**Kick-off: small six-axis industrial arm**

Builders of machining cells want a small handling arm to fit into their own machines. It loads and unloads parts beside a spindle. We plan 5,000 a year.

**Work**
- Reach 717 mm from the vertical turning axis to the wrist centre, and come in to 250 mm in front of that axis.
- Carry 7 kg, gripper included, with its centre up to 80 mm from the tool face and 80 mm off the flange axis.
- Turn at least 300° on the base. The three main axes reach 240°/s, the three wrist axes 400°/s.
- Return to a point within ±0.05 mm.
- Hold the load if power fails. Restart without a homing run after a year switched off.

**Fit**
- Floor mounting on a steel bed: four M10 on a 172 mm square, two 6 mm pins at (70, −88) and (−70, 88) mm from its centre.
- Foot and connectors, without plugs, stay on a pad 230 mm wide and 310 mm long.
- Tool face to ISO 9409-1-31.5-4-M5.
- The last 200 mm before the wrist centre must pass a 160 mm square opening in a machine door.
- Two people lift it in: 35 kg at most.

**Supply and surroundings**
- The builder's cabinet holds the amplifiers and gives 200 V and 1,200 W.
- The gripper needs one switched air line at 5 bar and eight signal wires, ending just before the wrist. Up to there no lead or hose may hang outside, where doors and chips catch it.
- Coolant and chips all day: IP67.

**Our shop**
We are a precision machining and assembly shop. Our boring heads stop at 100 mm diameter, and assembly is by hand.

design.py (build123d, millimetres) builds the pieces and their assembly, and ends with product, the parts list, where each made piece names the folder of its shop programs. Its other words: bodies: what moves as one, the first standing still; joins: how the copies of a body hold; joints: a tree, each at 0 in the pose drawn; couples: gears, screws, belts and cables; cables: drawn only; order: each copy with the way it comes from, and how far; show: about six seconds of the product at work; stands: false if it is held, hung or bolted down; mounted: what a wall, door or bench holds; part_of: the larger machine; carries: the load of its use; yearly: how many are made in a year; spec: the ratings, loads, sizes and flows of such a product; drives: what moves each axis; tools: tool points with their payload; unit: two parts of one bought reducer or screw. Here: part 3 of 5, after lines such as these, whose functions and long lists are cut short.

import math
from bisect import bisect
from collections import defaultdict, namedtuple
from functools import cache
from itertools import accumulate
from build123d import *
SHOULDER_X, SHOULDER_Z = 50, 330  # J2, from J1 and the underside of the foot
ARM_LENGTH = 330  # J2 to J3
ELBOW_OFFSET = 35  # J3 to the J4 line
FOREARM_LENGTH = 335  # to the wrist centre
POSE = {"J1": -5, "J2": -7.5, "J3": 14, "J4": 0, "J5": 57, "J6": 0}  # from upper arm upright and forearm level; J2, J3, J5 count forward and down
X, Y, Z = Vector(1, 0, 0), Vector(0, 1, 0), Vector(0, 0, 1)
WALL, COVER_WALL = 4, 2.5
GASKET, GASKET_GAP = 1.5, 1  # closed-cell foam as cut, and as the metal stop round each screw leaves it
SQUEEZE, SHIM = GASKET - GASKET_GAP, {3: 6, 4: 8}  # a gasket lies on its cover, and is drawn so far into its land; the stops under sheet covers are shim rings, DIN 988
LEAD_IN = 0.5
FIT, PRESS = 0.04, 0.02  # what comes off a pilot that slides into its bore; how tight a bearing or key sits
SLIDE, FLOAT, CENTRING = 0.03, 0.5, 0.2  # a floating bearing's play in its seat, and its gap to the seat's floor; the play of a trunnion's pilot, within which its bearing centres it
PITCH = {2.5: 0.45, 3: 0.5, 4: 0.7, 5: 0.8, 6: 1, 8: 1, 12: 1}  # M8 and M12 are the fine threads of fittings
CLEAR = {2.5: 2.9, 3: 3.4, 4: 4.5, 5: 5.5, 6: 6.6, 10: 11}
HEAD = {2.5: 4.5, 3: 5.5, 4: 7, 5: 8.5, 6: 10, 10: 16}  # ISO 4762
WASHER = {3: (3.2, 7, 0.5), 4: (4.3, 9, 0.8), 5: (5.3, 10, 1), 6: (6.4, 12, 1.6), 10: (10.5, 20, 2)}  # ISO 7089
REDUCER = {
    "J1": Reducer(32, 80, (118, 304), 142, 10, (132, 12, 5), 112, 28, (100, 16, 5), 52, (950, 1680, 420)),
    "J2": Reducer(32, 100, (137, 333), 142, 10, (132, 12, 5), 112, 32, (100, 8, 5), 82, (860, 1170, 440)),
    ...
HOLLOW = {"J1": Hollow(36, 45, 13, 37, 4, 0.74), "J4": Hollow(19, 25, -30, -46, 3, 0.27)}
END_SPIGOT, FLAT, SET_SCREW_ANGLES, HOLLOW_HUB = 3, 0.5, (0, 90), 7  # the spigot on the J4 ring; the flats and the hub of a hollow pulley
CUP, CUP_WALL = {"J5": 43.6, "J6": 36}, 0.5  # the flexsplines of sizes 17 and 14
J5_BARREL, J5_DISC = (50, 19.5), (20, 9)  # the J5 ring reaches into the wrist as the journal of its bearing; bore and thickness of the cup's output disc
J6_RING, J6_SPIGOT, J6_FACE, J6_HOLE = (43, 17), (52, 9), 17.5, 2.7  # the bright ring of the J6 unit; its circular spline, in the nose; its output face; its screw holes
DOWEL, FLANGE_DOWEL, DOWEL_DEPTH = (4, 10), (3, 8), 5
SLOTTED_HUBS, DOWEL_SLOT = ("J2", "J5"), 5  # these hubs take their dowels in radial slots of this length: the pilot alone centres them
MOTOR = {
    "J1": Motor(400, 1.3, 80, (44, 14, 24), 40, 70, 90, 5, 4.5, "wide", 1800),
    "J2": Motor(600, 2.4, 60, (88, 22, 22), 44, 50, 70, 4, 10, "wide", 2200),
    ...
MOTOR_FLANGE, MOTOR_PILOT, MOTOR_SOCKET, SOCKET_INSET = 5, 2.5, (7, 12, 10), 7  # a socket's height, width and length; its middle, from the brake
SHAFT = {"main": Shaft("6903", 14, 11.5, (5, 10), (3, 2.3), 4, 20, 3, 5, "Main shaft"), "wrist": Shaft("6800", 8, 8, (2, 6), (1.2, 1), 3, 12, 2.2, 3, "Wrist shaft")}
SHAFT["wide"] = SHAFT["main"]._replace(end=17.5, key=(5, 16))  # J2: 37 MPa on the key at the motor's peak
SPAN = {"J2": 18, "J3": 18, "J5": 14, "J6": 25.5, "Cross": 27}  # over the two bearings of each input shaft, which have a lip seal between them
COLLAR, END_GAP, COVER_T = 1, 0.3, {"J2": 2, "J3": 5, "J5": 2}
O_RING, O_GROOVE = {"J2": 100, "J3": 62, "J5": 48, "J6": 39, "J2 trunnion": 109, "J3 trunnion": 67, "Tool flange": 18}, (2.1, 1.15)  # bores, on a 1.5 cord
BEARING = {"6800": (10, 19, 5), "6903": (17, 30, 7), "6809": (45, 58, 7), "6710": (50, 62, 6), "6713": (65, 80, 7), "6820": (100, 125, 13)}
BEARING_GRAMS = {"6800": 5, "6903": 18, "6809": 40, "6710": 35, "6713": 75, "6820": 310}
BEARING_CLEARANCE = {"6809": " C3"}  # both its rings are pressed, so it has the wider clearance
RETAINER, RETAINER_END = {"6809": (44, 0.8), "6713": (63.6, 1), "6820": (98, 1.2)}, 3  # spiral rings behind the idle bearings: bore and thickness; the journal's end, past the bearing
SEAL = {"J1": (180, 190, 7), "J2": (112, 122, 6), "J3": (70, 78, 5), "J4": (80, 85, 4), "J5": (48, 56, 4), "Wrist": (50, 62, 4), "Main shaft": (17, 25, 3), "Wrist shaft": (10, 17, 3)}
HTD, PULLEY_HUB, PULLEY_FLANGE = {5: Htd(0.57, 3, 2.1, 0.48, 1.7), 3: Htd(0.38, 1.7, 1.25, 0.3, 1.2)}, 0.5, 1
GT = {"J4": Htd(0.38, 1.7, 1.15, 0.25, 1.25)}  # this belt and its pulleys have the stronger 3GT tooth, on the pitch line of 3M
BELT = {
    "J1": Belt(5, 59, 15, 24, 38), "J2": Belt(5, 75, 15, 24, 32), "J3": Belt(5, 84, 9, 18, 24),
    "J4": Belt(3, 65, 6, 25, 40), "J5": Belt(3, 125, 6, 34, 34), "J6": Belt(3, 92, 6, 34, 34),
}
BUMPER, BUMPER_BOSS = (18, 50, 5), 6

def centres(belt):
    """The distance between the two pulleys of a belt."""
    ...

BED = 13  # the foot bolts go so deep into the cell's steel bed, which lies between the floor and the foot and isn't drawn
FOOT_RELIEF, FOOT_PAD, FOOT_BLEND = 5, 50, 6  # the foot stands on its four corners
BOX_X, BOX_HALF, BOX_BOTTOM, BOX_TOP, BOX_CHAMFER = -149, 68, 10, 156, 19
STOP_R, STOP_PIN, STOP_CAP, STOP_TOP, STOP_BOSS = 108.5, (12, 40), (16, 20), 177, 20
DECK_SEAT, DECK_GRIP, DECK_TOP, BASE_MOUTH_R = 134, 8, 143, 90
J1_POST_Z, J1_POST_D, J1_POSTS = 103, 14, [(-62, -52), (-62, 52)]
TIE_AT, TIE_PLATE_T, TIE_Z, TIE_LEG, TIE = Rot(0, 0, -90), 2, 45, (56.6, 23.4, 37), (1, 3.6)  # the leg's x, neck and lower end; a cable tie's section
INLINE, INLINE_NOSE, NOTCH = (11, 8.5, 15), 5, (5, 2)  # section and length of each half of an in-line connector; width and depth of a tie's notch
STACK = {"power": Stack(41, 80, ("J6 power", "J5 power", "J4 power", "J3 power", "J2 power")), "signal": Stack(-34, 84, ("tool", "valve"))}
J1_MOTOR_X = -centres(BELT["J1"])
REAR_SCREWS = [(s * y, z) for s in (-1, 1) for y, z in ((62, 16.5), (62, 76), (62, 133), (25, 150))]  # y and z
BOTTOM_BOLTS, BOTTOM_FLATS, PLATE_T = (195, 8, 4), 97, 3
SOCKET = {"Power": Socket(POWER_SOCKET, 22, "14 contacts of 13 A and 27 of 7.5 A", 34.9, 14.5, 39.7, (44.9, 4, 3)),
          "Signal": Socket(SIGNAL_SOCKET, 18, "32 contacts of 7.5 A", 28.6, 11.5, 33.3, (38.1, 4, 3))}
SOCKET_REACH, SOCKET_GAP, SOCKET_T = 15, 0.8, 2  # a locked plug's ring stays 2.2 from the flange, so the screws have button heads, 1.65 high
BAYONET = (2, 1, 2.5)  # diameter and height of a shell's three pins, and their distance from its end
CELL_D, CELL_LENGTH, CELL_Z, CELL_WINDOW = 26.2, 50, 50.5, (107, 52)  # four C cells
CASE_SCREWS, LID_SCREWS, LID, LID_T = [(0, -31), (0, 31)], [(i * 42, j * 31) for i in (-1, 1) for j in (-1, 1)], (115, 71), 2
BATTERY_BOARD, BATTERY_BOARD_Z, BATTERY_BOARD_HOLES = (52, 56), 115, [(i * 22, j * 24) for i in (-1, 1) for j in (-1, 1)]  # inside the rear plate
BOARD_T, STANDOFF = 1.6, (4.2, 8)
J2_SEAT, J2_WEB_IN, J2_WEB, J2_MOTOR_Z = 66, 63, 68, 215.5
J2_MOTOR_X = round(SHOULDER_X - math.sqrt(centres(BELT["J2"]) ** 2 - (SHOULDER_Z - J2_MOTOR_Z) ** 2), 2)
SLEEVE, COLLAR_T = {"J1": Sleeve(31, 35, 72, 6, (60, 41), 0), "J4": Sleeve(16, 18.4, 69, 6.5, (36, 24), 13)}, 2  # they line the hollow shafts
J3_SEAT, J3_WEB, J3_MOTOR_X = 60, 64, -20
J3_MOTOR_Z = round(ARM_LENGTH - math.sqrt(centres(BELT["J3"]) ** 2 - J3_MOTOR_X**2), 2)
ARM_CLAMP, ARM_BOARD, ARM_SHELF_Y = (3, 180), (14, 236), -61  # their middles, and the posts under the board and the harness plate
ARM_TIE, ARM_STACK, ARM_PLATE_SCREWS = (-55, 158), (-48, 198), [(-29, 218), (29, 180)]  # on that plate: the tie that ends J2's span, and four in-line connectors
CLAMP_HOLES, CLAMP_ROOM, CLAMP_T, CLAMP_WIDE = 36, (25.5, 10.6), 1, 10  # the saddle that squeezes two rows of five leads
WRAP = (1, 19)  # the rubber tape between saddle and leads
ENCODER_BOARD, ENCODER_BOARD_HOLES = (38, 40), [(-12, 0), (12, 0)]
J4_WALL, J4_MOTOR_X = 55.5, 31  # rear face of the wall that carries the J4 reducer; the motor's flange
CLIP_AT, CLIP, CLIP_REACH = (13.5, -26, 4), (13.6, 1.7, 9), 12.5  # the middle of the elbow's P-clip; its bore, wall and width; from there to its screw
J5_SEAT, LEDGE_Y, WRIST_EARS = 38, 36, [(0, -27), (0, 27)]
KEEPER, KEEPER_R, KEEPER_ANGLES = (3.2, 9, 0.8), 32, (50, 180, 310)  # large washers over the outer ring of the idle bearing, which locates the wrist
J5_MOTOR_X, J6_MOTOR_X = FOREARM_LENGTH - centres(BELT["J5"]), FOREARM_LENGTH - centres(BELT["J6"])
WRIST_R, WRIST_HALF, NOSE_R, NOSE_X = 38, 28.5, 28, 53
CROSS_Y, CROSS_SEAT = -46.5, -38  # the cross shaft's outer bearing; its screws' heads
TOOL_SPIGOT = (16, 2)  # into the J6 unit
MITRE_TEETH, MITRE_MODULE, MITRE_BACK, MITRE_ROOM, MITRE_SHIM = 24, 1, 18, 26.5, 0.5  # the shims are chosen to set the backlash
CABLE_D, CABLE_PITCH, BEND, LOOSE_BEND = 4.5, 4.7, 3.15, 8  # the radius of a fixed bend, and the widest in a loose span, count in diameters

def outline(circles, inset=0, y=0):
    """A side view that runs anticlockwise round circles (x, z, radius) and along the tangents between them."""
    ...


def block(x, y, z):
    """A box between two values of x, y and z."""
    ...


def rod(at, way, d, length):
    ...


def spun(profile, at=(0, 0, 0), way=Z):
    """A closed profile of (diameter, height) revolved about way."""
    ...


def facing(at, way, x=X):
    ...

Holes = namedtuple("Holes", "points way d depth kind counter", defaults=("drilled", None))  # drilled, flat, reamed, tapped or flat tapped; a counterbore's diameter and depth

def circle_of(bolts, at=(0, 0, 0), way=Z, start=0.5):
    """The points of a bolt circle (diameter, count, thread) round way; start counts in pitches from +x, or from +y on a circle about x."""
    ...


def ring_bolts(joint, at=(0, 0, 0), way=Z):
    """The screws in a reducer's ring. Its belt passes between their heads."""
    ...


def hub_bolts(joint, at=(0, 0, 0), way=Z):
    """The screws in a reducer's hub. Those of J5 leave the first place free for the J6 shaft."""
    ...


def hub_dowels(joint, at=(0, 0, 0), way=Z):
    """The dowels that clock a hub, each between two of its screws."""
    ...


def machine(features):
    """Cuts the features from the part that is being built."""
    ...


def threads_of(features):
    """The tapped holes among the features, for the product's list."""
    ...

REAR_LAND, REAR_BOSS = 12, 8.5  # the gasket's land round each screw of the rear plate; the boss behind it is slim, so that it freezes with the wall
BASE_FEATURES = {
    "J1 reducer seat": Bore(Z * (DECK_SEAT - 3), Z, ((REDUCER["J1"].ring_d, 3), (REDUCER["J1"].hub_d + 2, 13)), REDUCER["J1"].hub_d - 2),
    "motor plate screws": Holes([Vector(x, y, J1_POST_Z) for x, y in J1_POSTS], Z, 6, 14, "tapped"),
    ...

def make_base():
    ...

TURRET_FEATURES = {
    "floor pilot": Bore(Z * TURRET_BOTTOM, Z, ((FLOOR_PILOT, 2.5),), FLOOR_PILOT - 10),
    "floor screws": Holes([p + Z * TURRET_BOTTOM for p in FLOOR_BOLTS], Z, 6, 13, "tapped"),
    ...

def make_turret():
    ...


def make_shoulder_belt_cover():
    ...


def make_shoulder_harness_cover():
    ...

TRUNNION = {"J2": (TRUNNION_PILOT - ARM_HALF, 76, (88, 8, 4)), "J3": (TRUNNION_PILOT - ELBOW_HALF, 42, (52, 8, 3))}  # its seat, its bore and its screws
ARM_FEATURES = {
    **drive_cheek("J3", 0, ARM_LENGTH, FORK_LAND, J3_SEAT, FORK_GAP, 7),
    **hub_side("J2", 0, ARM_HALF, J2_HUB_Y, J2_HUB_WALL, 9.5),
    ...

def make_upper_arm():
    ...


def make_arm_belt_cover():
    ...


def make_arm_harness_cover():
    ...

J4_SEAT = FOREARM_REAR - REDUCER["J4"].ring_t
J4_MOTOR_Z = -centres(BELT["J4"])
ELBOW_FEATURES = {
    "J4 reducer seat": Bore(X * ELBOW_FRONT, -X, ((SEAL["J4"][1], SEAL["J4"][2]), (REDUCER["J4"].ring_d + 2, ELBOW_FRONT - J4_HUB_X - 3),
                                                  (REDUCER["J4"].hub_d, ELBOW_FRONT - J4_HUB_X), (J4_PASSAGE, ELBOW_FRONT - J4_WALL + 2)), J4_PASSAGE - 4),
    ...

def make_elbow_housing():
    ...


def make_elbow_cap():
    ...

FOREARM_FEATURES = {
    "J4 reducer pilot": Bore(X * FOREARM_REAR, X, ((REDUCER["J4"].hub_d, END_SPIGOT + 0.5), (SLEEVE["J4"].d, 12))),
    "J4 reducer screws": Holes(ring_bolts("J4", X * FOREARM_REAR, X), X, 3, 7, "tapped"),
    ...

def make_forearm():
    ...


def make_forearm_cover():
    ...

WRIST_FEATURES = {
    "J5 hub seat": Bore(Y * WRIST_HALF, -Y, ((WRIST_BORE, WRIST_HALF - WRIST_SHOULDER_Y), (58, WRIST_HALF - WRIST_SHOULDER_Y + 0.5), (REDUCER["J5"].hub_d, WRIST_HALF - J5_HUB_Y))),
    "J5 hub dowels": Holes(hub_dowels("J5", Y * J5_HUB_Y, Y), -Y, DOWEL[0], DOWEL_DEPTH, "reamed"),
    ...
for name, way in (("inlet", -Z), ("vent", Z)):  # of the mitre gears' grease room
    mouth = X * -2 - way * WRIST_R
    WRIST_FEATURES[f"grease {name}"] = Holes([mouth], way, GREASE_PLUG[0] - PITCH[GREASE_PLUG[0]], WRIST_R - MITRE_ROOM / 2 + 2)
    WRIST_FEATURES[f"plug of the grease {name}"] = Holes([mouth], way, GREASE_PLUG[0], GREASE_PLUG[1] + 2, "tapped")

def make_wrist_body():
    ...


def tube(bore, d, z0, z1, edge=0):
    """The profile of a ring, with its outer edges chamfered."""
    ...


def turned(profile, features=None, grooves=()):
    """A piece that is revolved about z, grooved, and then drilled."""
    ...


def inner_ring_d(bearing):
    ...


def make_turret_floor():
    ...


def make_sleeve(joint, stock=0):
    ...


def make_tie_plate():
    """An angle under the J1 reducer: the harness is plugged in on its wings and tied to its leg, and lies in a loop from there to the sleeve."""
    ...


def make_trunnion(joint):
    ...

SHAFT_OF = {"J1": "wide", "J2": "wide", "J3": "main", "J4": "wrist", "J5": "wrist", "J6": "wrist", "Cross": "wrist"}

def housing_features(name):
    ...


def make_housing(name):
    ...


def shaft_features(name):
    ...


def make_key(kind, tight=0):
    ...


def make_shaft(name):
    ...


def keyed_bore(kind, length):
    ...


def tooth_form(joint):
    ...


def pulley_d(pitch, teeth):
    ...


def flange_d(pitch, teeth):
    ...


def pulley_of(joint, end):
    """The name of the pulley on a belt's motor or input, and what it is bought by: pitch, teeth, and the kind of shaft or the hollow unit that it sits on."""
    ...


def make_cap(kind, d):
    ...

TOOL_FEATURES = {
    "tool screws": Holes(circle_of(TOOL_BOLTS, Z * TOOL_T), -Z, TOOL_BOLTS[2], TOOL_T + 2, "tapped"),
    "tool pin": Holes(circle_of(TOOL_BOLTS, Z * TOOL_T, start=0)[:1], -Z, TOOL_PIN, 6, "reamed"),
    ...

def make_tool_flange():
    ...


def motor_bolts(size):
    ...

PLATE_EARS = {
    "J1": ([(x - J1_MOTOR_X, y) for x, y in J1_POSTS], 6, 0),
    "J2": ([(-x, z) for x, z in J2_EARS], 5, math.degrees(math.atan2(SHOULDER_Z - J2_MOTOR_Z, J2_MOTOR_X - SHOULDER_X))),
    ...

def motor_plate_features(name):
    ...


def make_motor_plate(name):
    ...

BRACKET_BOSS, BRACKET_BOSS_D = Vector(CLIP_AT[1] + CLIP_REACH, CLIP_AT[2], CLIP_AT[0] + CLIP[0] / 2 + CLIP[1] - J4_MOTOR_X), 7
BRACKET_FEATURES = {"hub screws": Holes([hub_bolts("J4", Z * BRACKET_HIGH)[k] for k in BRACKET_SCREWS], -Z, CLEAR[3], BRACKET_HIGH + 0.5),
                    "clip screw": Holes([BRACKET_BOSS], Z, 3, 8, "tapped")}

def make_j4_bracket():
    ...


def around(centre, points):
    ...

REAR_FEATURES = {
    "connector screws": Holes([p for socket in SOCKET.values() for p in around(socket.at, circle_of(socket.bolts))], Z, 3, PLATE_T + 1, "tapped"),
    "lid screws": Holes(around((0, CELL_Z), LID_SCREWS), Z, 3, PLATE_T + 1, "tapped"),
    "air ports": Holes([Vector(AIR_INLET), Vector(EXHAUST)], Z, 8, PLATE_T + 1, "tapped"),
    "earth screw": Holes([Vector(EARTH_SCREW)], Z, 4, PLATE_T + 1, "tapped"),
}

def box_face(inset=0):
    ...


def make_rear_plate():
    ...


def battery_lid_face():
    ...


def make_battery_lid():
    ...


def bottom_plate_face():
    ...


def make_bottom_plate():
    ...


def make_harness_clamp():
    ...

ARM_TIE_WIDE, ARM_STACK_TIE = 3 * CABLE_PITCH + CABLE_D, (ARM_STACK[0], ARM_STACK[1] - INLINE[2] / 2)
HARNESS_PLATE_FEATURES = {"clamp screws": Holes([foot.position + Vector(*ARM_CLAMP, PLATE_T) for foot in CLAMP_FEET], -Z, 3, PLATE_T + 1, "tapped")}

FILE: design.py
@cache
def harness_plate_face():
    """A tongue for the tie and the connectors, with a lug for the rear screw, and a bar for the clamp that reaches the front one."""
    (rear_x, top), (front_x, bar_z), rim = *ARM_PLATE_SCREWS, 5
    necks = ((ARM_TIE, ARM_TIE_WIDE / 2 + NOTCH[1]), (ARM_STACK_TIE, INLINE[0] - TIE[0] + NOTCH[1]))
    (left, right), (back, front), low = *((at[0] - half, at[0] + half) for at, half in necks), ARM_TIE[1] - NOTCH[0]
    with BuildSketch() as plate:
        Polygon((left, low), (right, low), (right, bar_z - 2 * rim), (front_x + rim, bar_z - 2 * rim), (front_x + rim, bar_z + rim), (front, bar_z + rim), (front, top - rim),
                (rear_x + rim, top - rim), (rear_x + rim, top + rim), (back, top + rim), (back, bar_z), (left, bar_z), align=None)
        fillet(plate.vertices(), 2)
        with Locations(*((u + s * half, v) for (u, v), half in necks for s in (-1, 1))):
            Rectangle(2 * NOTCH[1], NOTCH[0], mode=Mode.SUBTRACT)
        with Locations(*ARM_PLATE_SCREWS):
            Circle(CLEAR[3] / 2, mode=Mode.SUBTRACT)
    return plate.face()


def make_harness_plate():
    with BuildPart() as plate:
        extrude(harness_plate_face(), PLATE_T, Z)
        machine(HARNESS_PLATE_FEATURES)
    return plate.part


COVER_OF = {"shoulder": make_shoulder_harness_cover, "shoulder belt": make_shoulder_belt_cover, "arm belt": make_arm_belt_cover, "arm harness": make_arm_harness_cover,
            "forearm": make_forearm_cover, "elbow": make_elbow_cap}


@cache
def gasket_face(name):
    """A gasket is self-adhesive, and follows the joint face of the cover that it stays on. Those of the side covers have the link's x and z as their x and y."""
    with BuildSketch() as gasket:
        if name in COVER_OF:
            joint = max(COVER_OF[name]().faces().filter_by(Plane.XZ), key=lambda face: len(face.inner_wires()))
            add(Plane.XZ.offset(-joint.center().Y).to_local_coords(joint))
        elif name == "rear":
            add(box_face())
            add(box_face(WALL), mode=Mode.SUBTRACT)
            with Locations(*REAR_SCREWS):
                Circle(REAR_LAND / 2)
                Circle(SHIM[4] / 2, mode=Mode.SUBTRACT)
        elif name == "bottom":
            add(bottom_plate_face())
            Circle(BASE_MOUTH_R, mode=Mode.SUBTRACT)
            with Locations(*circle_of(BOTTOM_BOLTS)):
                Circle(SHIM[4] / 2, mode=Mode.SUBTRACT)
        else:
            add(battery_lid_face())
            RectangleRounded(*CELL_WINDOW, 2, mode=Mode.SUBTRACT)
            with Locations(*LID_SCREWS):
                Circle(SHIM[3] / 2, mode=Mode.SUBTRACT)
    return gasket.face()


def make_gasket(name):
    with BuildPart() as gasket:
        extrude(gasket_face(name), GASKET, Z)
    return gasket.part


def make_board(size, holes):
    with BuildPart() as board:
        with BuildSketch():
            Rectangle(*size)
            with Locations(*holes):
                Circle(1.6, mode=Mode.SUBTRACT)
        extrude(amount=BOARD_T)
    return board.part


def reducer_features(joint, part):
    gear = REDUCER[joint]
    if part == "ring":
        if joint == "J1":
            return {"screws": Holes(ring_bolts(joint), Z, gear.ring_bolts[2], gear.ring_t, "tapped")}
        foot, d = (-J6_SPIGOT[1], J6_HOLE) if joint == "J6" else (0, CLEAR[gear.ring_bolts[2]])
        return {"screws": Holes(ring_bolts(joint, Z * foot), Z, d, gear.ring_t - foot + 1)}
    face, way, dowel = (Z * J6_FACE, -Z, FLANGE_DOWEL) if joint == "J6" else (-Z * gear.hub_reach, Z, DOWEL)
    depth, kind = (7.5, "flat tapped") if joint in CUP else (3 * gear.hub_bolts[2] + 1, "tapped")
    return {"screws": Holes(hub_bolts(joint, face), way, gear.hub_bolts[2], depth, kind),
            "dowels": Holes(hub_dowels(joint, face), way, dowel[0] + 0.02, dowel[1] - DOWEL_DEPTH + 1, "flat")}


def face_groove(name, z, into):
    """The corners of an O-ring's groove in the face at z, from the inside out."""
    (wide, deep), d = O_GROOVE, O_RING[name] - 0.6
    return [(d, z), (d, z + into * deep), (d + 2 * wide, z + into * deep), (d + 2 * wide, z)]


def make_reducer_ring(joint):
    """The flange of a strain wave unit, with the outer ring of its cross roller bearing. Those in the wrist are their circular splines."""
    gear = REDUCER[joint]
    t, room, hub = gear.ring_t, gear.room_d, gear.hub_d
    rim = tube(room, gear.ring_d - 2 * FIT, 0, t, LEAD_IN)[1:-1]
    if joint == "J6":  # its flange stands clear of the nose, so that its screws clamp the shaft's housing under the spline
        (d, top), (spigot, foot), step = J6_RING, J6_SPIGOT, J6_FACE - gear.hub_reach + 2 * CUP_WALL + 0.3
        profile = [(room, -foot), *face_groove(joint, -foot, 1), (spigot - 0.6, -foot), (spigot - FIT / 2, 0.3 - foot), (spigot - FIT / 2, 0.5), (gear.ring_d, 0.5), (gear.ring_d, t),
                   (d, t), (d, top - 0.5), (d - 1, top), (hub + 0.1, top), (hub + 0.1, step), (room, step)]
    elif joint == "J5":
        d, foot = J5_BARREL
        profile = [(room, -foot), (d - 1, -foot), (d - SLIDE, 0.5 - foot), (d - SLIDE, 0), *rim, *face_groove(joint, t, -1)[::-1], (room, t)]
    else:
        spigot = [(hub - FIT, t), (hub - FIT, t + END_SPIGOT - 0.5), (hub - 1, t + END_SPIGOT), (room, t + END_SPIGOT)]
        top = spigot if joint == "J4" else [(room, t)] if joint == "J1" else [*face_groove(joint, t, -1)[::-1], (room, t)]
        profile = [(room, 2), (hub - 6, 2), (hub - 6, 0), *rim, *top]
    return turned(profile, reducer_features(joint, "ring"))


def make_reducer_hub(joint):
    """The output of a strain wave unit. Those in the wrist have the flexspline's cup on them."""
    gear = REDUCER[joint]
    if joint == "J6":
        cup, back, rim = CUP[joint], J6_FACE - gear.hub_reach, 0.5 - J6_SPIGOT[1]
        profile = [(TOOL_SPIGOT[0], back), (cup - 2 * CUP_WALL, back), (cup - 2 * CUP_WALL, rim), (cup, rim), (cup, back + 2 * CUP_WALL), (gear.hub_d, back + 2 * CUP_WALL),
                   (gear.hub_d, J6_FACE), *face_groove("Tool flange", J6_FACE, -1)[::-1], (TOOL_SPIGOT[0], J6_FACE)]
    elif joint == "J5":
        cup, (bore, t), rim = CUP[joint], J5_DISC, gear.ring_t - 2
        back = t - gear.hub_reach
        profile = [*tube(bore, gear.hub_d - FIT, -gear.hub_reach, back, LEAD_IN)[:4], (cup, back), (cup, rim), (cup - 2 * CUP_WALL, rim), (cup - 2 * CUP_WALL, back), (bore, back)]
    else:
        profile = [*tube(gear.room_d, gear.hub_d - FIT, -gear.hub_reach, -0.2, LEAD_IN)[:-1], (gear.hub_d - 6.1, -0.2), (gear.hub_d - 6.1, 1.8), (gear.room_d, 1.8)]
    features = reducer_features(joint, "hub")
    with BuildPart() as hub:
        add(turned(profile, features))
        if joint in SLOTTED_HUBS:
            dowels = features["dowels"]
            with BuildSketch(*(Plane(origin=p, x_dir=(p.X, p.Y, 0), z_dir=dowels.way) for p in dowels.points)):
                SlotOverall(DOWEL_SLOT, dowels.d)
            extrude(amount=dowels.depth, mode=Mode.SUBTRACT)
    return hub.part

def make_wave_generator(joint):
    """An elliptical cam that is keyed to the input shaft, or the hollow shaft of a unit that has its own. That of J5 is a bell round the shaft's bearings."""
    gear = REDUCER[joint]
    with BuildPart() as cam:
        if joint in HOLLOW:
            shaft, d = HOLLOW[joint], gear.room_d - 0.1
            other = 0.5 - gear.hub_reach if shaft.end > 0 else gear.ring_t + END_SPIGOT - 0.5
            add(spun([(shaft.bore, other), (d, other), (d, shaft.shoulder), (shaft.d - 0.02, shaft.shoulder), (shaft.d - 0.02, shaft.end), (shaft.bore, shaft.end)]))
            flat = block((shaft.d / 2 - FLAT, shaft.d), (-10, 10), (shaft.end, shaft.end - math.copysign(HOLLOW_HUB, shaft.end)))
            add([Rot(0, 0, math.copysign(a, -shaft.end)) * flat for a in SET_SCREW_ANGLES], mode=Mode.SUBTRACT)
        else:
            length, major = SHAFT[SHAFT_OF[joint]].end, CUP[joint] - 2 * CUP_WALL - 0.1 if joint in CUP else gear.room_d - 0.6
            low, high = (COVER_T[joint] + 2.5 - SPAN[joint] - COLLAR, 2) if joint == "J5" else (0, length)
            with BuildSketch(Plane.XY.offset(low)):
                Ellipse(major / 2, major / 2 - 0.5)
            extrude(amount=high - low)
            if joint == "J5":
                add(rod((0, 0, 0), -Z, 30, -low), mode=Mode.SUBTRACT)
                add(rod((0, 0, 0), Z, J5_DISC[0] - 2, length))
            add(keyed_bore(SHAFT_OF[joint], length), mode=Mode.SUBTRACT)
    return cam.part


def pulley_features(joint):
    """The two set screws of a hollow pulley."""
    shaft, ways = HOLLOW[joint], [X.rotate(Axis.Z, a) for a in SET_SCREW_ANGLES]
    return {f"set screw {k + 1}": Holes([way * (shaft.d / 2 + 4) + Z * HOLLOW_HUB / 2], -way, shaft.set_screw, 6, "tapped") for k, way in enumerate(ways)}


def htd_teeth(pitch, teeth, htd):
    """The section of an HTD or GT pulley: round grooves whose flanks flare into the tip radii."""
    r = pulley_d(pitch, teeth) / 2
    groove = htd.tooth / 2 + 0.1
    half = math.asin((groove + htd.tip + 0.04) / (r - htd.tip))
    tooth = ((r - htd.tip, -half, htd.tip), (r - htd.depth + groove, 0, -groove), (r - htd.tip, half, htd.tip))
    circles = [(at * math.cos(math.tau * k / teeth + turn), at * math.sin(math.tau * k / teeth + turn), radius) for k in range(teeth) for at, turn, radius in tooth]
    return Plane.XZ.to_local_coords(Face(outline(circles)))


def make_pulley(pitch, teeth, seat, htd):
    """A keyed pulley has one flange, and gets the other from its cap once the belt is on. A hollow one has a lead-in, over which its belt slides on.
    The two of J4 have one flange each, on opposite sides, so that the motor's goes into a belt that is already there."""
    hollow, shaft = HOLLOW.get(seat), SHAFT.get(seat)
    low, high = (HOLLOW_HUB, abs(hollow.end - hollow.shoulder)) if hollow else (PULLEY_HUB + PULLEY_FLANGE, shaft.end)
    with BuildPart() as pulley:
        with BuildSketch(Plane.XY.offset(low)):
            add(htd_teeth(pitch, teeth, htd))
        extrude(amount=high - low, dir=Z)
        if hollow:
            d, ease = pulley_d(pitch, teeth), 2 * LEAD_IN if seat == "J4" else LEAD_IN
            add(spun([(d - 2 * ease, low), (d + 2, low), (d + 2, low + ease + 1)]), mode=Mode.SUBTRACT)
            add(rod((0, 0, 0), Z, hollow.d + 8, low))
            if seat == "J4":
                add(rod(Z * high, -Z, flange_d(pitch, teeth), PULLEY_FLANGE))
            add(rod((0, 0, 0), Z, hollow.d, high), mode=Mode.SUBTRACT)
            machine(pulley_features(seat))
        else:
            add([rod((0, 0, 0), Z, round(inner_ring_d(shaft.bearing) - 0.8), low), rod(Z * PULLEY_HUB, Z, flange_d(pitch, teeth), PULLEY_FLANGE)])
            add(keyed_bore(seat, high), mode=Mode.SUBTRACT)
    return pulley.part


def motor_features(size, part):
    motor = MOTOR[size]
    shaft = SHAFT[motor.shaft]
    if part == "stator":
        return {"flange": Holes(circle_of(motor_bolts(size)), -Z, CLEAR[motor.thread], MOTOR_FLANGE, "flat")}
    return {"end": Holes([Z * (motor.shoulder + shaft.end - END_GAP)], -Z, shaft.thread, 2 * shaft.thread + 1, "tapped")}


def motor_socket(size, part):
    """The middle of the socket on the stator or on the encoder, which stands on the motor's +x side."""
    motor = MOTOR[size]
    across, z = (motor.square, SOCKET_INSET - motor.lengths[0]) if part == "stator" else (motor.encoder_d + 2, -SOCKET_INSET - sum(motor.lengths[:2]))
    return Vector((across + MOTOR_SOCKET[0]) / 2, 0, z)


def make_motor_part(size, part):
    """Stator, rotor, brake or encoder of a servo motor. z = 0 is its flange."""
    motor, shaft = MOTOR[size], SHAFT[MOTOR[size].shaft]
    side, (brake, encoder, back), neck = motor.square, (-z for z in accumulate(motor.lengths)), BEARING[shaft.bearing][0] + 2
    magnets = (-MOTOR_FLANGE - 3, brake + 3)
    with BuildPart() as piece:
        if part == "rotor":
            end = motor.shoulder + shaft.end - END_GAP
            add(spun([(0, encoder + 1), (neck, encoder + 1), (neck, magnets[1]), (side / 2, magnets[1]), (side / 2, magnets[0]), (neck, magnets[0]), (neck, motor.shoulder),
                      (shaft.d - 0.02, motor.shoulder), (shaft.d - 0.02, end - 0.3), (shaft.d - 0.6, end), (0, end)]))
            add(facing((shaft.d / 2 - shaft.keyseat[0], 0, (motor.shoulder + end) / 2), X, Z) * make_key(motor.shaft))
        elif part == "encoder":
            add(spun(tube(0, motor.encoder_d, back, encoder, 1.5)))
        else:
            low, high = (brake, -MOTOR_FLANGE) if part == "stator" else (encoder, brake)
            with BuildSketch(Plane.XY.offset(low)) as body:
                Rectangle(side, side)
                chamfer(body.vertices(), 0.3 * side)
            extrude(amount=high - low)
            if part == "stator":
                with BuildSketch():
                    RectangleRounded(side, side, 3)
                extrude(amount=-MOTOR_FLANGE)
                add(rod((0, 0, 0), Z, motor.pilot - FIT, MOTOR_PILOT))
                add(rod(Z * (magnets[1] - 0.5), Z, side / 2 + 1, magnets[0] - magnets[1] + 1), mode=Mode.SUBTRACT)
            add(rod(Z * encoder, Z, neck + 0.1, -back), mode=Mode.SUBTRACT)
        if part in ("stator", "encoder"):
            with Locations(motor_socket(size, part) - X * 1.5):
                Box(MOTOR_SOCKET[0] + 3, *MOTOR_SOCKET[1:])
        if part in ("stator", "rotor"):
            machine(motor_features(size, part))
    return piece.part


def make_belt(joint):
    """A timing belt from the motor's pulley at the origin to the input's on +x. Its teeth are drawn on the free runs."""
    belt, htd = BELT[joint], tooth_form(joint)
    span, r0, r1 = centres(belt), *(pulley_d(belt.pitch, teeth) / 2 for teeth in (belt.motor_teeth, belt.input_teeth))
    lean = math.asin((r1 - r0) / span)
    run, clear = span * math.cos(lean), math.sqrt(2 * r1 * htd.depth) + htd.tooth

    def loop(grow):
        ways = [Vector(-math.sin(lean), s * math.cos(lean)) for s in (1, -1)]
        a, b, c, d = ways[0] * (r0 + grow), ways[1] * (r0 + grow), X * span + ways[1] * (r1 + grow), X * span + ways[0] * (r1 + grow)
        return Face(Wire([Edge.make_three_point_arc(a, -X * (r0 + grow), b), Edge.make_line(b, c), Edge.make_three_point_arc(c, X * (span + r1 + grow), d), Edge.make_line(d, a)]))

    with BuildPart() as band:
        with BuildSketch():
            add(loop(htd.back))
            add(loop(0), mode=Mode.SUBTRACT)
            steps = [clear + k * belt.pitch for k in range(int((run - 2 * clear) / belt.pitch) + 1)]
            with Locations(*[Rot(0, 0, s * math.degrees(lean)) * Pos(x, s * (r0 + htd.tooth / 2 - htd.depth + 0.2), 0) for x in steps for s in (1, -1)]):
                Circle(htd.tooth / 2)
        extrude(amount=belt.width)
    return band.part


def make_mitre_gear():
    """A straight mitre gear. Its back is z = 0, and its cones meet at MITRE_BACK."""
    m, teeth, shaft = MITRE_MODULE, MITRE_TEETH, SHAFT["wrist"]
    r, q, small = m * teeth / 2, math.sqrt(0.5), 0.72
    cone = lambda rise, scale=1: (2 * (r + rise * q) * scale, MITRE_BACK - (r - rise * q) * scale)  # a point so far above the pitch cone
    pitch_r, base_r = r / q, r / q * math.cos(math.radians(20))
    involute = lambda radius: math.tan(t := math.acos(min(base_r / radius, 1))) - t
    flank = [(rise, (math.pi * m / 4 - 0.04) / pitch_r - involute(pitch_r + rise) + involute(pitch_r)) for rise in (-1.25 * m, -0.6 * m, 0.2 * m, m)]
    corners = [Vector(MITRE_BACK * (r + rise * q) / (r - rise * q), 0, 0).rotate(Axis.Z, k * 360 / teeth + math.degrees(-s * half / q))
               for k in range(teeth) for s in (1, -1) for rise, half in flank[::s]]
    near = [p * 0.3 + Z * MITRE_BACK * 0.7 for p in corners]
    faces = [corners[::-1], near, *zip(corners, corners[1:] + corners[:1], near[1:] + near[:1], near)]
    with BuildPart() as gear:
        add(spun([(0, 0.5), (2 * r - 5, 0.5), (2 * r - 5, 3.5), cone(-2 * m), cone(2 * m), cone(2 * m, small),
                  cone(-1.6 * m, small), (shaft.cap_d + 1, shaft.end), (0, shaft.end)]))
        add(Solid(Shell([Face(Wire.make_polygon(face)) for face in faces])).fix(), mode=Mode.INTERSECT)
        add(rod((0, 0, 0), Z, shaft.cap_d, 1))
        add(keyed_bore("wrist", shaft.end), mode=Mode.SUBTRACT)
    return gear.part


def make_bearing_ring(bearing, outer):
    (bore, d, t), inner = BEARING[bearing], inner_ring_d(bearing)
    return turned(tube(inner + 0.6, d, 0, t, 0.3) if outer else tube(bore, inner, 0, t))


def make_retainer(bearing):
    d, t = RETAINER[bearing]
    return turned(tube(d, inner_ring_d(bearing), 0, t))


def make_lip_seal(joint):
    """A shaft seal; its lips are drawn into the shaft that they press on. That of an input shaft has one, toward the grease. That of a joint has two, back to back:
    water outside presses the outer one shut, and grease or the valve's exhaust the inner one."""
    d, outer, t = SEAL[joint]
    wall = (outer - d) / 3
    if "shaft" in joint:
        return turned([(d + 0.6, 0), (outer, 0), (outer, t), (outer - wall, t), (outer - wall, t / 3), (d + wall, t / 3), (d + wall, 0.8 * t), (d + 0.6, 0.8 * t), (d - 0.3, 0.6 * t)])
    half = [(outer, t), (outer - wall, t), (outer - wall, 0.62 * t), (d + wall, 0.62 * t), (d + wall, 0.9 * t), (d + 0.6, 0.9 * t), (d - 0.3, 0.8 * t)]
    return turned([*half, (d + 0.6, t / 2), *((across, t - z) for across, z in half[::-1])])


def make_o_ring(joint):
    with BuildPart() as ring:
        Torus(O_RING[joint] / 2 + 0.75, 0.75)
    return ring.part


def make_screw(standard, d, length):
    """Cap, button, countersunk and set screws, with their hexagon sockets."""
    tip, socket = 0.12 * d, {2.5: 2, 3: 2.5, 4: 3, 5: 4, 6: 5, 10: 8}[d]
    head = {
        "ISO4762": [(d, 0), (HEAD[d], 0), (HEAD[d], 0.9 * d), (0.9 * HEAD[d], d)],
        "ISO7380": [(d, 0), (1.9 * d, 0), (1.9 * d, 0.1 * d), (1.7 * d, 0.24 * d), (1.3 * d, 0.43 * d), (0.8 * d, 0.55 * d)],
        "ISO10642": [(d, -0.62 * d), (2.24 * d, 0)],
        "ISO4026": [(d, 0)],
    }[standard]
    top, (flats, deep) = head[-1][1], (socket, 0.55 * d) if standard == "ISO4762" else (0.5 * d if standard == "ISO4026" else 0.63 * d, 0.4 * d)
    with BuildPart() as screw:
        add(spun([(0, -length), (d - 2 * tip, -length), (d, tip - length), *head, (0, top)]))
        with BuildSketch(Plane.XY.offset(top)):
            RegularPolygon(flats / 2, 6, major_radius=False)
        extrude(amount=-deep, mode=Mode.SUBTRACT)
    return screw.part


def make_washer(d):
    bore, outer, t = WASHER[d]
    return turned(tube(bore, outer, 0, t))


def make_nut(d, flats, t):
    with BuildPart() as nut:
        with BuildSketch():
            RegularPolygon(flats / 2, 6, major_radius=False)
        extrude(amount=t)
        add(spun(tube(d, 1.16 * flats, 0, t, 0.08 * flats)), mode=Mode.INTERSECT)
    return nut.part


LUG_T, LUG_REACH = 0.8, 12


def make_earth_lug():
    """A crimped ring terminal; its wire leaves along +x."""
    with BuildPart() as lug:
        with BuildSketch():
            Circle(4)
            Rectangle(8, 3, align=(Align.MIN, Align.CENTER))
            Circle(WASHER[4][0] / 2, mode=Mode.SUBTRACT)
        extrude(amount=LUG_T)
        add(rod((6, 0, 2), X, 3.6, LUG_REACH - 6))
    return lug.part


def make_cable_tie(joint):
    """As it lies round the ribbon and the tie plate's leg, or round the bundle and the sleeve's tongue."""
    (x, wide, _), (t, high), r, deep = TIE_LEG, TIE, (SLEEVE["J4"].d - 0.1) / 2, CABLE_PITCH + CABLE_D + TIE_PLATE_T
    with BuildPart() as tie:
        with BuildSketch() as band:
            if joint == "J1":
                with Locations((x + TIE_PLATE_T - deep / 2, 0)):
                    RectangleRounded(deep + 2 * t, wide + 2 * t, t)
                    Rectangle(deep, wide, mode=Mode.SUBTRACT)
            else:
                Circle(r + t)
                Circle(r, mode=Mode.SUBTRACT)
                split(bisect_by=Plane.YZ, keep=Keep.BOTTOM)
                with BuildSketch(mode=Mode.ADD):
                    Ellipse(1.5 * CABLE_PITCH + t, r + t)
                    Ellipse(1.5 * CABLE_PITCH, r, mode=Mode.SUBTRACT)
                    split(bisect_by=Plane.YZ)
            with Locations((band.sketch.bounding_box().max.X + 1.5, 0)):
                Rectangle(4, 5)  # its head
        extrude(amount=high / 2, both=True)
    return tie.part


def make_motor_tie(size):
    """As it lies round a motor and the leads on its +x side, just before their plugs."""
    half, (t, high) = MOTOR[size].square / 2, TIE
    flat, over = 0.4 * half, half + CABLE_D + 0.2
    side = [(over, 12), (flat, half), (-flat, half), (-half, flat)]
    with BuildPart() as tie:
        with BuildSketch():
            inside = Polygon(*side, *((x, -y) for x, y in side[::-1]), align=None)
            offset(amount=t)
            add(inside, mode=Mode.SUBTRACT)
            with Locations((over + t + 1.5, 0)):
                Rectangle(4, 5)  # its head
        extrude(amount=high / 2, both=True)
    return tie.part


def make_plate_tie(wide, high, plate):
    """As it lies round the neck of a plate and what lies on it. The plate's face is x = 0."""
    t, band = TIE
    with BuildPart() as tie:
        with BuildSketch():
            with Locations(((high - plate) / 2, 0)):
                RectangleRounded(high + plate + 2 * t, wide + 2 * t, t)
                Rectangle(high + plate, wide, mode=Mode.SUBTRACT)
            with Locations((-plate - t - 1.5, 0)):
                Rectangle(4, 5)  # its head
        extrude(amount=band / 2, both=True)
    return tie.part


CLIP_TABS = 1.2


def make_clip():
    """A rubber-lined P-clip as it is closed round the leads. Its screw is the z axis, and its two tabs lie on z = 0."""
    bore, wall, wide = CLIP
    with BuildPart() as clip:
        with BuildSketch():
            Rectangle(CLIP_REACH, BRACKET_BOSS_D, align=(Align.MIN, Align.CENTER))
            Circle(BRACKET_BOSS_D / 2)
            Circle(CLEAR[3] / 2, mode=Mode.SUBTRACT)
        extrude(amount=CLIP_TABS)
        with BuildSketch(Plane.XZ), Locations((CLIP_REACH, bore / 2 + wall)):
            Circle(bore / 2 + wall - 0.1)
            Circle(bore / 2, mode=Mode.SUBTRACT)
        extrude(amount=wide / 2, both=True)
    return clip.part


def make_inline(half):
    """Socket or plug of an in-line connector; they meet at z = 0. The nose has a cut corner as its key. On the +x side the plug has its latch,
    and the socket a groove for a tie. Contacts aren't drawn"""
    high, wide, long = INLINE
    with BuildPart() as housing:
        with BuildSketch():
            RectangleRounded(high, wide, 0.5)
        extrude(amount=long if half == "plug" else -long)
        with BuildSketch() as nose:
            Rectangle(high - 2, wide - 2)
            chamfer(nose.vertices().sort_by(Axis((0, 0, 0), (1, 1, 0)))[0], 1.5)
            if half == "socket":
                offset(amount=0.1, kind=Kind.INTERSECTION)
        extrude(amount=-INLINE_NOSE, mode=Mode.ADD if half == "plug" else Mode.SUBTRACT)
        if half == "plug":
            add(block((high / 2 - 2, high / 2), (-2.5, 2.5), (1, 10)).cut(block((high / 2 - 1, high / 2), (-1.8, 1.8), (1, 9))), mode=Mode.SUBTRACT)
        else:
            with Locations((high / 2, 0, -long / 2)):
                Box(2 * TIE[0], wide, TIE[1] + 0.2, mode=Mode.SUBTRACT)
    return housing.part


def make_harness_wrap():
    """As it lies round the leads, squeezed under a saddle."""
    (wide, high), (t, long) = CLAMP_ROOM, WRAP
    with BuildPart() as wrap:
        with BuildSketch(Plane.XZ), Locations((0, high / 2)):
            RectangleRounded(wide + 0.2, high + 0.2, 2 * t)
            RectangleRounded(wide - 2 * t + 0.2, high - 2 * t + 0.2, t, mode=Mode.SUBTRACT)
        extrude(amount=long / 2, both=True)
    return wrap.part


def make_stop_cap():
    (d, high), pin = STOP_CAP, STOP_PIN[0] - 0.2
    return turned([(pin, 0), (d, 0), (d, high - 1), (d - 2, high), (0, high), (0, high - 1), (pin, high - 1)])


def make_bumper():
    with BuildPart() as bumper:
        with BuildSketch():
            RectangleRounded(*BUMPER[:2], 2)
        extrude(amount=BUMPER[2])
    return bumper.part


def socket_flange(name, t):
    socket = SOCKET[name]
    with BuildPart() as flange:
        with BuildSketch():
            RectangleRounded(socket.flange, socket.flange, 3)
            with Locations(*circle_of(socket.bolts)):
                Circle(CLEAR[3] / 2, mode=Mode.SUBTRACT)
            Circle(socket.d / 2, mode=Mode.SUBTRACT)
        extrude(amount=t)
    return flange.part


def make_connector(name):
    """A flanged circular receptacle. z = 0 is the back of its flange, and its contacts end at -SOCKET_REACH."""
    d, end, (pin, high, inset) = SOCKET[name].d, SOCKET_T + SOCKET[name].length, BAYONET
    with BuildPart() as socket:
        add(socket_flange(name, SOCKET_T))
        add(spun([(0, -SOCKET_REACH), (d, -SOCKET_REACH), (d, end - 1), (d - 1, end), (d - 4, end), (d - 4, end - 8), (0, end - 8)]))
        add(block((-1, 1), (d / 2 - 3.5, d / 2 - 1), (end - 8, end - 1)))  # the key
        add([Rot(0, 0, a) * rod((0, d / 2 - 1, end - inset), Y, pin, high + 1) for a in (0, 120, 240)])
    return socket.part


FITTING_REACH, TOOL_SOCKET_REACH = 13, 10
PLUG_TOP, PLUG_LEAD, PLUG_ARM, PLUG_TURN = 23.5, 18, 16, 35  # the angled plug's height, and the height and length of its arm, which is turned so far from +x to pass the air hose


def make_air_fitting():
    with BuildPart() as fitting:
        with BuildSketch():
            RegularPolygon(5.5, 6, major_radius=False)
        extrude(amount=4)
        add(spun([(0, -FITTING_REACH), (6, -FITTING_REACH), (6, -8), (8, -7.5), (8, 5.5), (9.5, 5.5), (9.5, 7), (0, 7)]))
        Hole(1.5)
    return fitting.part


def make_exhaust():
    with BuildPart() as exhaust:
        add(make_air_fitting())
        add(rod(Z * 4, Z, 9.5, 6))  # sintered bronze, over the check valve
    return exhaust.part


def make_tool_socket():
    return turned([(0, -TOOL_SOCKET_REACH), (11, -TOOL_SOCKET_REACH), (12, 0.5 - TOOL_SOCKET_REACH), (12, 0), (16, 0), (16, 2), (15, 2.5), (8, 2.5), (8, 9.5), (0, 9.5)])


def make_tool_plug():
    """Its lead leaves along +x, low over the forearm, so that it passes the door however J4 is rolled."""
    with BuildPart() as plug:
        add(spun([(8, 0), (12, 0), (12, 9), (11, 10), (11, PLUG_TOP - 0.5), (10, PLUG_TOP), (0, PLUG_TOP), (0, 7.5), (8, 7.5)]))
        add(rod((0, 0, PLUG_LEAD), X, 9, PLUG_ARM))
    return plug.part


def make_plug_boot():
    return turned([(0, 0), (8, 0), (7, 14), (6, 15), (0, 15)])


VALVE = (14, 40, 20)


def make_valve():
    """A solenoid valve on its flange. It hangs below z = 0."""
    with BuildPart() as valve:
        with BuildSketch():
            RectangleRounded(VALVE[0], 2 * WRIST_EARS[1][1] + 9, 4)
            with Locations(*WRIST_EARS):
                Circle(CLEAR[3] / 2, mode=Mode.SUBTRACT)
        extrude(amount=3)
        Box(*VALVE, align=(Align.CENTER, Align.CENTER, Align.MAX))
    return valve.part


CELLS = [Vector((k - 1.5) * (CELL_D + 0.2), -CELL_LENGTH / 2, CELL_D / 2) for k in range(4)]
HOLDER_FEATURES = {"lugs": Holes(around((0, 0), CASE_SCREWS), Z, 3, 6, "tapped")}


def make_battery_holder():
    """It lies against the inside of the rear plate; the cells' ends bear on its contacts."""
    with BuildPart() as holder:
        with BuildSketch():
            Rectangle(CELL_WINDOW[0] + 3, CELL_LENGTH + 5)
        extrude(amount=CELL_D + 2)
        with BuildSketch():
            SlotCenterToCenter(2 * CASE_SCREWS[1][1], 8, rotation=90)
        extrude(amount=6)
        add([rod(p, Y, CELL_D, CELL_LENGTH) for p in CELLS], mode=Mode.SUBTRACT)
        add([block((p.X - CELL_D / 2, p.X + CELL_D / 2), (p.Y, -p.Y), (0, p.Z)) for p in CELLS], mode=Mode.SUBTRACT)
        machine(HOLDER_FEATURES)
    return holder.part


def make_cell():
    return turned([(0, 0), (CELL_D, 0), (CELL_D, CELL_LENGTH - 1.5), (7.5, CELL_LENGTH - 1.5), (7.5, CELL_LENGTH), (0, CELL_LENGTH)])


# ================================================================ list of pieces: what builds each, and what the product says of it
YELLOW, CAST, DIE_CAST, BAR, SHEET = "#f5b400 paint", "aluminium A356", "aluminium A380", "aluminium 6061-T6", "aluminium 5052-H32"
PIECES, BUILD = {}, {}


def made(name, material, finish, make, *sizes, features=None):
    BUILD[name] = (make, sizes)
    PIECES[name] = {"folder": name.lower().replace(" ", "_"), "material": material, "finish": finish}
    if threads := threads_of(features or {}):
        PIECES[name]["threads"] = threads


def bought(name, sold_as, make, *sizes, features=None, **more):
    BUILD[name] = (make, sizes)
    PIECES[name] = {"bought": sold_as, **more}
    if threads := threads_of(features or {}):
        PIECES[name]["threads"] = threads


def fine_thread(male, d, z0, z1):
    return {"male": male, "d": d, "pitch": PITCH[d], "from": (0, 0, z0), "to": (0, 0, z1)}


# The six link castings are heat treated to T6 before they are machined; their programs leave that out
made("Base", CAST, YELLOW, make_base, features=BASE_FEATURES)
made("Turret", CAST, YELLOW, make_turret, features=TURRET_FEATURES)
made("Upper arm", CAST, YELLOW, make_upper_arm, features=ARM_FEATURES)
made("Elbow housing", CAST, YELLOW, make_elbow_housing, features=ELBOW_FEATURES)
made("Forearm", CAST, YELLOW, make_forearm, features=FOREARM_FEATURES)
made("Wrist body", CAST, YELLOW, make_wrist_body, features=WRIST_FEATURES)
made("Shoulder belt cover", DIE_CAST, YELLOW, make_shoulder_belt_cover)
made("Shoulder harness cover", DIE_CAST, YELLOW, make_shoulder_harness_cover)
made("Arm belt cover", DIE_CAST, YELLOW, make_arm_belt_cover)
made("Arm harness cover", DIE_CAST, YELLOW, make_arm_harness_cover)
made("Forearm cover", DIE_CAST, YELLOW, make_forearm_cover)
made("Elbow cap", DIE_CAST, YELLOW, make_elbow_cap)
made("Rear plate", SHEET, YELLOW, make_rear_plate, features=REAR_FEATURES)
made("Battery lid", SHEET, YELLOW, make_battery_lid)
made("Bottom plate", SHEET, "aluminium", make_bottom_plate)
made("Harness clamp", "steel DC01", "zinc steel", make_harness_clamp)
made("Tie plate", "steel DC01", "zinc steel", make_tie_plate)
made("Harness plate", SHEET, "aluminium", make_harness_plate, features=HARNESS_PLATE_FEATURES)
made("Turret floor", BAR, "aluminium", make_turret_floor)
made("J4 bracket", BAR, "aluminium", make_j4_bracket, features=BRACKET_FEATURES)
made("Tool flange", "steel C45", "blackened steel", make_tool_flange, features=TOOL_FEATURES)
made("Battery board", "FR4", "green plastic", make_board, BATTERY_BOARD, BATTERY_BOARD_HOLES)
made("Encoder board", "FR4", "green plastic", make_board, ENCODER_BOARD, ENCODER_BOARD_HOLES)
for name in (*COVER_OF, "rear", "bottom", "lid"):
    made(f"{name.capitalize()} gasket", "foam", "#f5b400 rubber", make_gasket, name)  # closed-cell nitrile
for joint in SLEEVE:
    made(f"{joint} sleeve", "acetal (POM)", "white plastic", make_sleeve, joint)
for joint in TRUNNION:
    made(f"{joint} trunnion", BAR, "aluminium", make_trunnion, joint)
for name in SPAN:
    made(f"{name} shaft housing", BAR, "aluminium", make_housing, name, features=housing_features(name))
SHAFT_NAME = {"J2": "J2 input shaft", "J3": "Main input shaft", "J5": "J5 input shaft", "J6": "J6 input shaft", "Cross": "Cross shaft"}
for name in SPAN:
    made(SHAFT_NAME[name], "steel C45", "steel", make_shaft, name, features=shaft_features(name))
for joint, name, pitch, teeth, seat in ((joint, *pulley_of(joint, end)) for joint in BELT for end in ("motor", "input")):
    metal, shaft = "steel" if pitch == 5 and seat in SHAFT else "aluminium", (HOLLOW | SHAFT)[seat]
    fixing = ("keyway" if seat in SHAFT else "two set screws") + " and one flange" * (seat != "J1")
    size = f"{teeth}-{pitch}GT" if joint in GT else f"HTD {teeth}-{pitch}M"
    bought(name, f"{metal} timing pulley {size}, bore {shaft.d} H7 with {fixing}",
           make_pulley, pitch, teeth, seat, tooth_form(joint), features=pulley_features(seat) if seat in HOLLOW else None, material="steel C45" if metal == "steel" else BAR, finish=metal)
    if seat in SHAFT and name != pulley_of("J4", "motor")[0]:
        made(f"Pulley cap {teeth}T", BAR, "aluminium", make_cap, seat, flange_d(pitch, teeth))
END_CAP = {"main": "Main end cap", "wide": "Main end cap", "wrist": "Wrist end cap"}
for kind, shaft in SHAFT.items():
    made(END_CAP[kind], BAR, "aluminium", make_cap, kind, shaft.cap_d)
    bought(f"{kind.capitalize()} key", "parallel key DIN 6885 A {0}x{0}x{1}".format(*shaft.key), make_key, kind, material="steel C45", finish="steel")
for name in PLATE_EARS:
    made(f"{name} motor plate", "mild steel S235", "zinc steel", make_motor_plate, name, features=motor_plate_features(name))
for size, motor in MOTOR.items():
    for part, share, finish in (("stator", 0.55, "black paint"), ("rotor", 0.15, "steel"), ("brake", 0.22, "dark grey paint"), ("encoder", 0.08, "red plastic")):
        bought(f"{size} motor {part}", f"AC servo motor 200 V {motor.watts} W, {motor.square} mm flange, with 24 V brake {motor.brake} N m and absolute encoder", make_motor_part, size, part,
               features=motor_features(size, part) if part == "rotor" else None, material="steel", finish=finish, grams=round(motor.grams * share))
for joint, gear in REDUCER.items():
    sold_as = f"strain wave reducer size {gear.size}, {gear.ratio}:1, {gear.rating[0]} N m, {'hollow shaft, ' * (joint in HOLLOW)}{'gear set with journal' if joint == 'J5' else 'sealed, with cross roller bearing'}"
    sold_as += ", radial dowel slots in its hub" * (joint in SLOTTED_HUBS)
    for part, make, grams in zip(("ring", "hub", "wave generator"), (make_reducer_ring, make_reducer_hub, make_wave_generator), gear.grams):
        bought(f"{joint} reducer {part}", sold_as, make, joint, features=reducer_features(joint, part) if part != "wave generator" else None,
               material="steel", finish="steel", grams=grams)
for joint, belt in BELT.items():
    size = f"{belt.pitch * belt.teeth}-{belt.pitch}GT" if joint in GT else f"HTD {belt.pitch * belt.teeth}-{belt.pitch}M"
    bought(f"{joint} belt", f"timing belt {size}-{belt.width}, high-torque grade", make_belt, joint, material="rubber CR", finish="black rubber")
for bearing, grams in BEARING_GRAMS.items():
    for ring, share in (("inner", 0.4), ("outer", 0.6)):
        bought(f"Bearing {bearing} {ring} ring", f"sealed ball bearing {bearing}-2RS" + BEARING_CLEARANCE.get(bearing, ""), make_bearing_ring, bearing, ring == "outer",
               material="bearing steel 100Cr6", finish="steel", grams=round(grams * share))
for bearing in RETAINER:
    bought(f"Retaining ring {BEARING[bearing][0]}", f"spiral retaining ring for a {BEARING[bearing][0]} mm shaft, light series", make_retainer, bearing,
           material="spring steel", finish="steel", flexible=True)
bought("Keeper washer", "large washer ISO 7093 M3", turned, tube(*KEEPER[:2], 0, KEEPER[2]), material="steel", finish="zinc steel")
for joint, sizes in SEAL.items():
    bought(f"{joint} lip seal", "slim radial shaft seal {}x{}x{}".format(*sizes) + ", two opposed lips with grease between them, 0.5 bar, made to order" * ("shaft" not in joint),
           make_lip_seal, joint, material="rubber NBR", finish="black rubber")
for joint, bore in O_RING.items():
    bought(f"{joint} O-ring", f"ORING {bore}x1.5", make_o_ring, joint)
bought("Mitre gear", f"mitre gear, module {MITRE_MODULE}, {MITRE_TEETH} teeth, hardened", make_mitre_gear, material="steel C45", finish="steel")
bought("Mitre shim", f"shim 8x12x{MITRE_SHIM}, from a set in steps of 0.05", turned, tube(SHAFT["wrist"].d + 0.1, 12, 0, MITRE_SHIM), material="steel", finish="steel")
for name, (d, length) in (("Dowel", DOWEL), ("Flange dowel", FLANGE_DOWEL), ("Stop pin", STOP_PIN)):
    bought(name, f"ISO2338 {d}x{length}", turned, tube(0, d, 0, length, d / 10))
bought("Stop cap", f"push-on urethane cap for a {STOP_PIN[0]} mm pin", make_stop_cap, material="TPU", finish="#f5b400 rubber")
bought("Bumper", "self-adhesive urethane pad {}x{}x{}, 90 Shore A".format(*BUMPER), make_bumper, material="TPU", finish="#f5b400 rubber")
bought("Standoff", f"STANDOFF M3x{STANDOFF[1]}", turned, tube(3, STANDOFF[0], 0, STANDOFF[1]))  # the blind kind, which leaves no way through the plate; drawn open
for d, outer in SHIM.items():
    bought(f"Shim ring {d}", f"shim ring DIN 988 {d}x{outer}x{GASKET_GAP}", turned, tube(d + 0.1, outer, 0, GASKET_GAP), material="steel", finish="zinc steel")
SOCKET_GASKET = {"Power": "Power connector gasket", "Signal": "Connector gasket"}
for name, socket in SOCKET.items():
    bought(f"{name} connector", f"sealed circular receptacle, shell {socket.shell}, 250 V, {socket.contacts}", make_connector, name, material="aluminium", finish="nickel", grams=round(2.4 * socket.shell))
    bought(SOCKET_GASKET[name], f"flange gasket for shell {socket.shell}, 1 mm", socket_flange, name, 1, material="rubber CR", finish="black rubber")
bought("Air fitting", "push-in bulkhead fitting M8x1 for 4 mm tube, with sealing ring", make_air_fitting, material="brass", finish="nickel", threads=[fine_thread(True, 8, 0, -7.5)])
bought("Exhaust", "exhaust silencer M8x1 with check valve and sealing ring", make_exhaust, material="brass", finish="nickel", threads=[fine_thread(True, 8, 0, -7.5)])
bought("Fitting nut", "ISO4035 M8x1", make_nut, 8, 13, 4)
bought("Earth nut", "ISO4032 M4", make_nut, 4, 7, 3.2)
bought("Earth lug", "crimp ring terminal M4, 0.75 mm2, toothed", make_earth_lug, material="copper", finish="nickel")
for joint in SLEEVE:
    bought(f"{joint} cable tie", f"cable tie {TIE[1]} x 140", make_cable_tie, joint, material="PA6", finish="black plastic")
for joint in ("J3", "J4"):
    bought(f"{joint} motor tie", f"cable tie {TIE[1]} x 250", make_motor_tie, joint, material="PA6", finish="black plastic")
PLATE_TIES = {"Arm cable tie": (ARM_TIE_WIDE, CABLE_PITCH + CABLE_D, PLATE_T), "Arm stack tie": (2 * (INLINE[0] - TIE[0]), 2 * INLINE[1], PLATE_T),
              **{f"{kind.capitalize()} stack tie": (len(stack.leads) * INLINE[1], INLINE[0] - TIE[0], TIE_PLATE_T) for kind, stack in STACK.items()}}

for name, sizes in PLATE_TIES.items():
    bought(name, f"cable tie {TIE[1]} x 140", make_plate_tie, *sizes, material="PA6", finish="black plastic")
bought("Harness clip", "rubber-lined P-clip for 14 mm, band 9 wide, for M3", make_clip, material="steel", finish="zinc steel", grams=5)
for kind, rating, finish in (("power", "6 poles, 600 V 12 A", "black plastic"), ("signal", "8 poles, 250 V 3 A", "white plastic")):
    for half in ("socket", "plug"):
        bought(f"In-line {kind} {half}", f"latching wire-to-wire connector, coded, {rating}", make_inline, half, material="PA6", finish=finish, grams=2)
bought("Harness wrap", "self-fusing silicone tape {} x {}".format(*WRAP), make_harness_wrap, material="silicone", finish="black rubber")
bought("Tool socket", "circular socket, 8 poles, 30 V 1.5 A, positionable M12x1 mount with sealing ring", make_tool_socket, material="brass", finish="nickel",
       threads=[fine_thread(True, 12, 0, 0.5 - TOOL_SOCKET_REACH), fine_thread(True, 8, 2.5, 9.5)])
bought("Tool plug", "angled circular plug, 8 poles, M8x1 coupling, with boot", make_tool_plug, material="brass", finish="nickel", grams=14, threads=[fine_thread(False, 8, 0, 7.5)])
bought("Plug boot", PIECES["Tool plug"]["bought"], make_plug_boot, material="TPE", finish="black rubber")
bought("Valve", "solenoid valve 3/2, 24 V 0.5 W, 0.7 MPa", make_valve, material="aluminium", finish="grey plastic", grams=45)
bought("Battery holder", "clip-in battery holder for four C cells in series, with leads and pull ribbon", make_battery_holder, features=HOLDER_FEATURES,
       material="ABS", finish="black plastic", grams=40)
bought("Cell", "alkaline cell LR14 (C), 1.5 V", make_cell, material="steel", finish="dark blue paint", grams=66)

# ================================================================ bodies, and the copies on them in the order of assembly
FRAME = {"base": Pos(0, 0, BED)}
FRAME["turret"] = FRAME["base"] * Rot(0, 0, POSE["J1"])
FRAME["upper arm"] = FRAME["turret"] * Pos(SHOULDER_X, 0, SHOULDER_Z) * Rot(0, POSE["J2"], 0)
FRAME["elbow"] = FRAME["upper arm"] * Pos(0, 0, ARM_LENGTH) * Rot(0, POSE["J3"], 0) * Pos(0, 0, ELBOW_OFFSET)
FRAME["forearm"] = FRAME["elbow"] * Rot(POSE["J4"], 0, 0)
FRAME["wrist"] = FRAME["forearm"] * Pos(FOREARM_LENGTH, 0, 0) * Rot(0, POSE["J5"], 0)
FRAME["flange"] = FRAME["wrist"] * Rot(POSE["J6"], 0, 0)
BASE, TURRET, ARM_FRAME, ELBOW_FRAME, FOREARM_FRAME, WRIST, FLANGE = FRAME.values()
LINKS = dict(zip(POSE, zip(FRAME, list(FRAME)[1:])))  # the body that each joint stands on, and the one that it moves

# Where each reducer's ring and hub, each input shaft and each motor stand
RING_AT = {"J1": BASE * facing(Z * DECK_SEAT, -Z), "J2": TURRET * facing((SHOULDER_X, J2_SEAT, SHOULDER_Z), Y), "J3": ARM_FRAME * facing((0, J3_SEAT, ARM_LENGTH), Y),
           "J4": FOREARM_FRAME * facing(X * J4_SEAT, X, Y), "J5": FOREARM_FRAME * facing((FOREARM_LENGTH, J5_SEAT, 0), Y), "J6": WRIST * facing(X * NOSE_X, X, Y)}
HUB_AT = {"J1": TURRET * facing(Z * DECK_SEAT, -Z), "J2": ARM_FRAME * facing(Y * J2_SEAT, Y), "J3": ELBOW_FRAME * facing((0, J3_SEAT, -ELBOW_OFFSET), Y),
          "J4": ELBOW_FRAME * facing(X * J4_SEAT, X, Y), "J5": WRIST * facing(Y * J5_SEAT, Y), "J6": FLANGE * facing(X * NOSE_X, X, Y)}
HOUSING_AT = {**{joint: RING_AT[joint] * Pos(0, 0, REDUCER[joint].ring_t + t) for joint, t in COVER_T.items()},
              "J6": WRIST * facing(X * (MITRE_BACK + MITRE_SHIM), -X, -Y), "Cross": WRIST * facing(Y * CROSS_Y, -Y)}
SHAFT_AT = {**HOUSING_AT, "J6": HOUSING_AT["J6"] * Rot(0, 0, 180 / MITRE_TEETH)}
DRIVEN_AT = {**RING_AT, **SHAFT_AT, "J6": SHAFT_AT["Cross"]}  # the pulley that each belt drives
MOTOR_AT = {"J1": BASE * facing((J1_MOTOR_X, 0, J1_POST_Z - SHAFT["main"].plate_t), Z), "J2": TURRET * facing((J2_MOTOR_X, J2_WEB, J2_MOTOR_Z), Y, -X),
            "J3": ARM_FRAME * facing((J3_MOTOR_X, J3_WEB, J3_MOTOR_Z), Y), "J4": ELBOW_FRAME * facing((J4_MOTOR_X, 0, J4_MOTOR_Z), X, -Y),
            "J5": FOREARM_FRAME * facing((J5_MOTOR_X, LEDGE_Y, 0), Y, -X), "J6": FOREARM_FRAME * facing((J6_MOTOR_X, -LEDGE_Y, 0), -Y, -X)}
MOTOR_ON = {joint: "forearm" if joint == "J6" else on for joint, (on, _) in LINKS.items()}
PLATE_OF = {joint: joint if joint in PLATE_EARS else "Wrist" for joint in POSE}
REAR = BASE * facing(X * (BOX_X - GASKET_GAP - PLATE_T), X, Y)
BOTTOM = BASE * Pos(0, 0, FOOT_RELIEF - GASKET_GAP - PLATE_T)
BATTERY_BOARD_AT = REAR * Pos(0, BATTERY_BOARD_Z, STANDOFF[1]) * Rot(0, 0, 180)
ENCODER_BOARD_AT = ARM_FRAME * facing((ARM_BOARD[0], ARM_SHELF_Y, ARM_BOARD[1]), -Y, -X)
FLIP = Rot(180, 0, 0)

PLACES, BODIES, JOINS, GROUPS, KEY_COPY = defaultdict(list), defaultdict(list, base=[]), [], [], {}
SCREW_NAME = {"ISO4762": "Cap screw", "ISO7380": "Button screw", "ISO10642": "Countersunk screw", "ISO4026": "Set screw"}


def way_of(place, way=Z):
    return (place * Pos(way)).position - place.position


def fit(name, body, places, travel=0, way=None, held=None, role=None):
    """Sets copies of a piece on a body, and gives the step that brings them there: along their own z, or from way. held: (copy, join)."""
    places = places if isinstance(places, list) else [places]
    names = [f"{name}-{len(PLACES[name]) + k + 1}" for k in range(len(places))]
    PLACES[name] += places
    BODIES[body] += names
    JOINS.extend([copy, *held] for copy in names if held)
    KEY_COPY[role] = names[0]
    return {"put": names, **(coming(way or way_of(places[0]), travel) if travel else {})}


def coming(way, travel):
    return {"from": tuple(way * math.copysign(1, travel)), "travel": abs(travel)}


def together(*steps):
    return {**steps[0], "put": [name for step in steps for name in step["put"]]}


def aside(group, steps, **how):
    """A group that is built aside, and the step that puts it in."""
    GROUPS.append({"group": group, "steps": steps})
    return {"put": [f"@{group}"], **how}
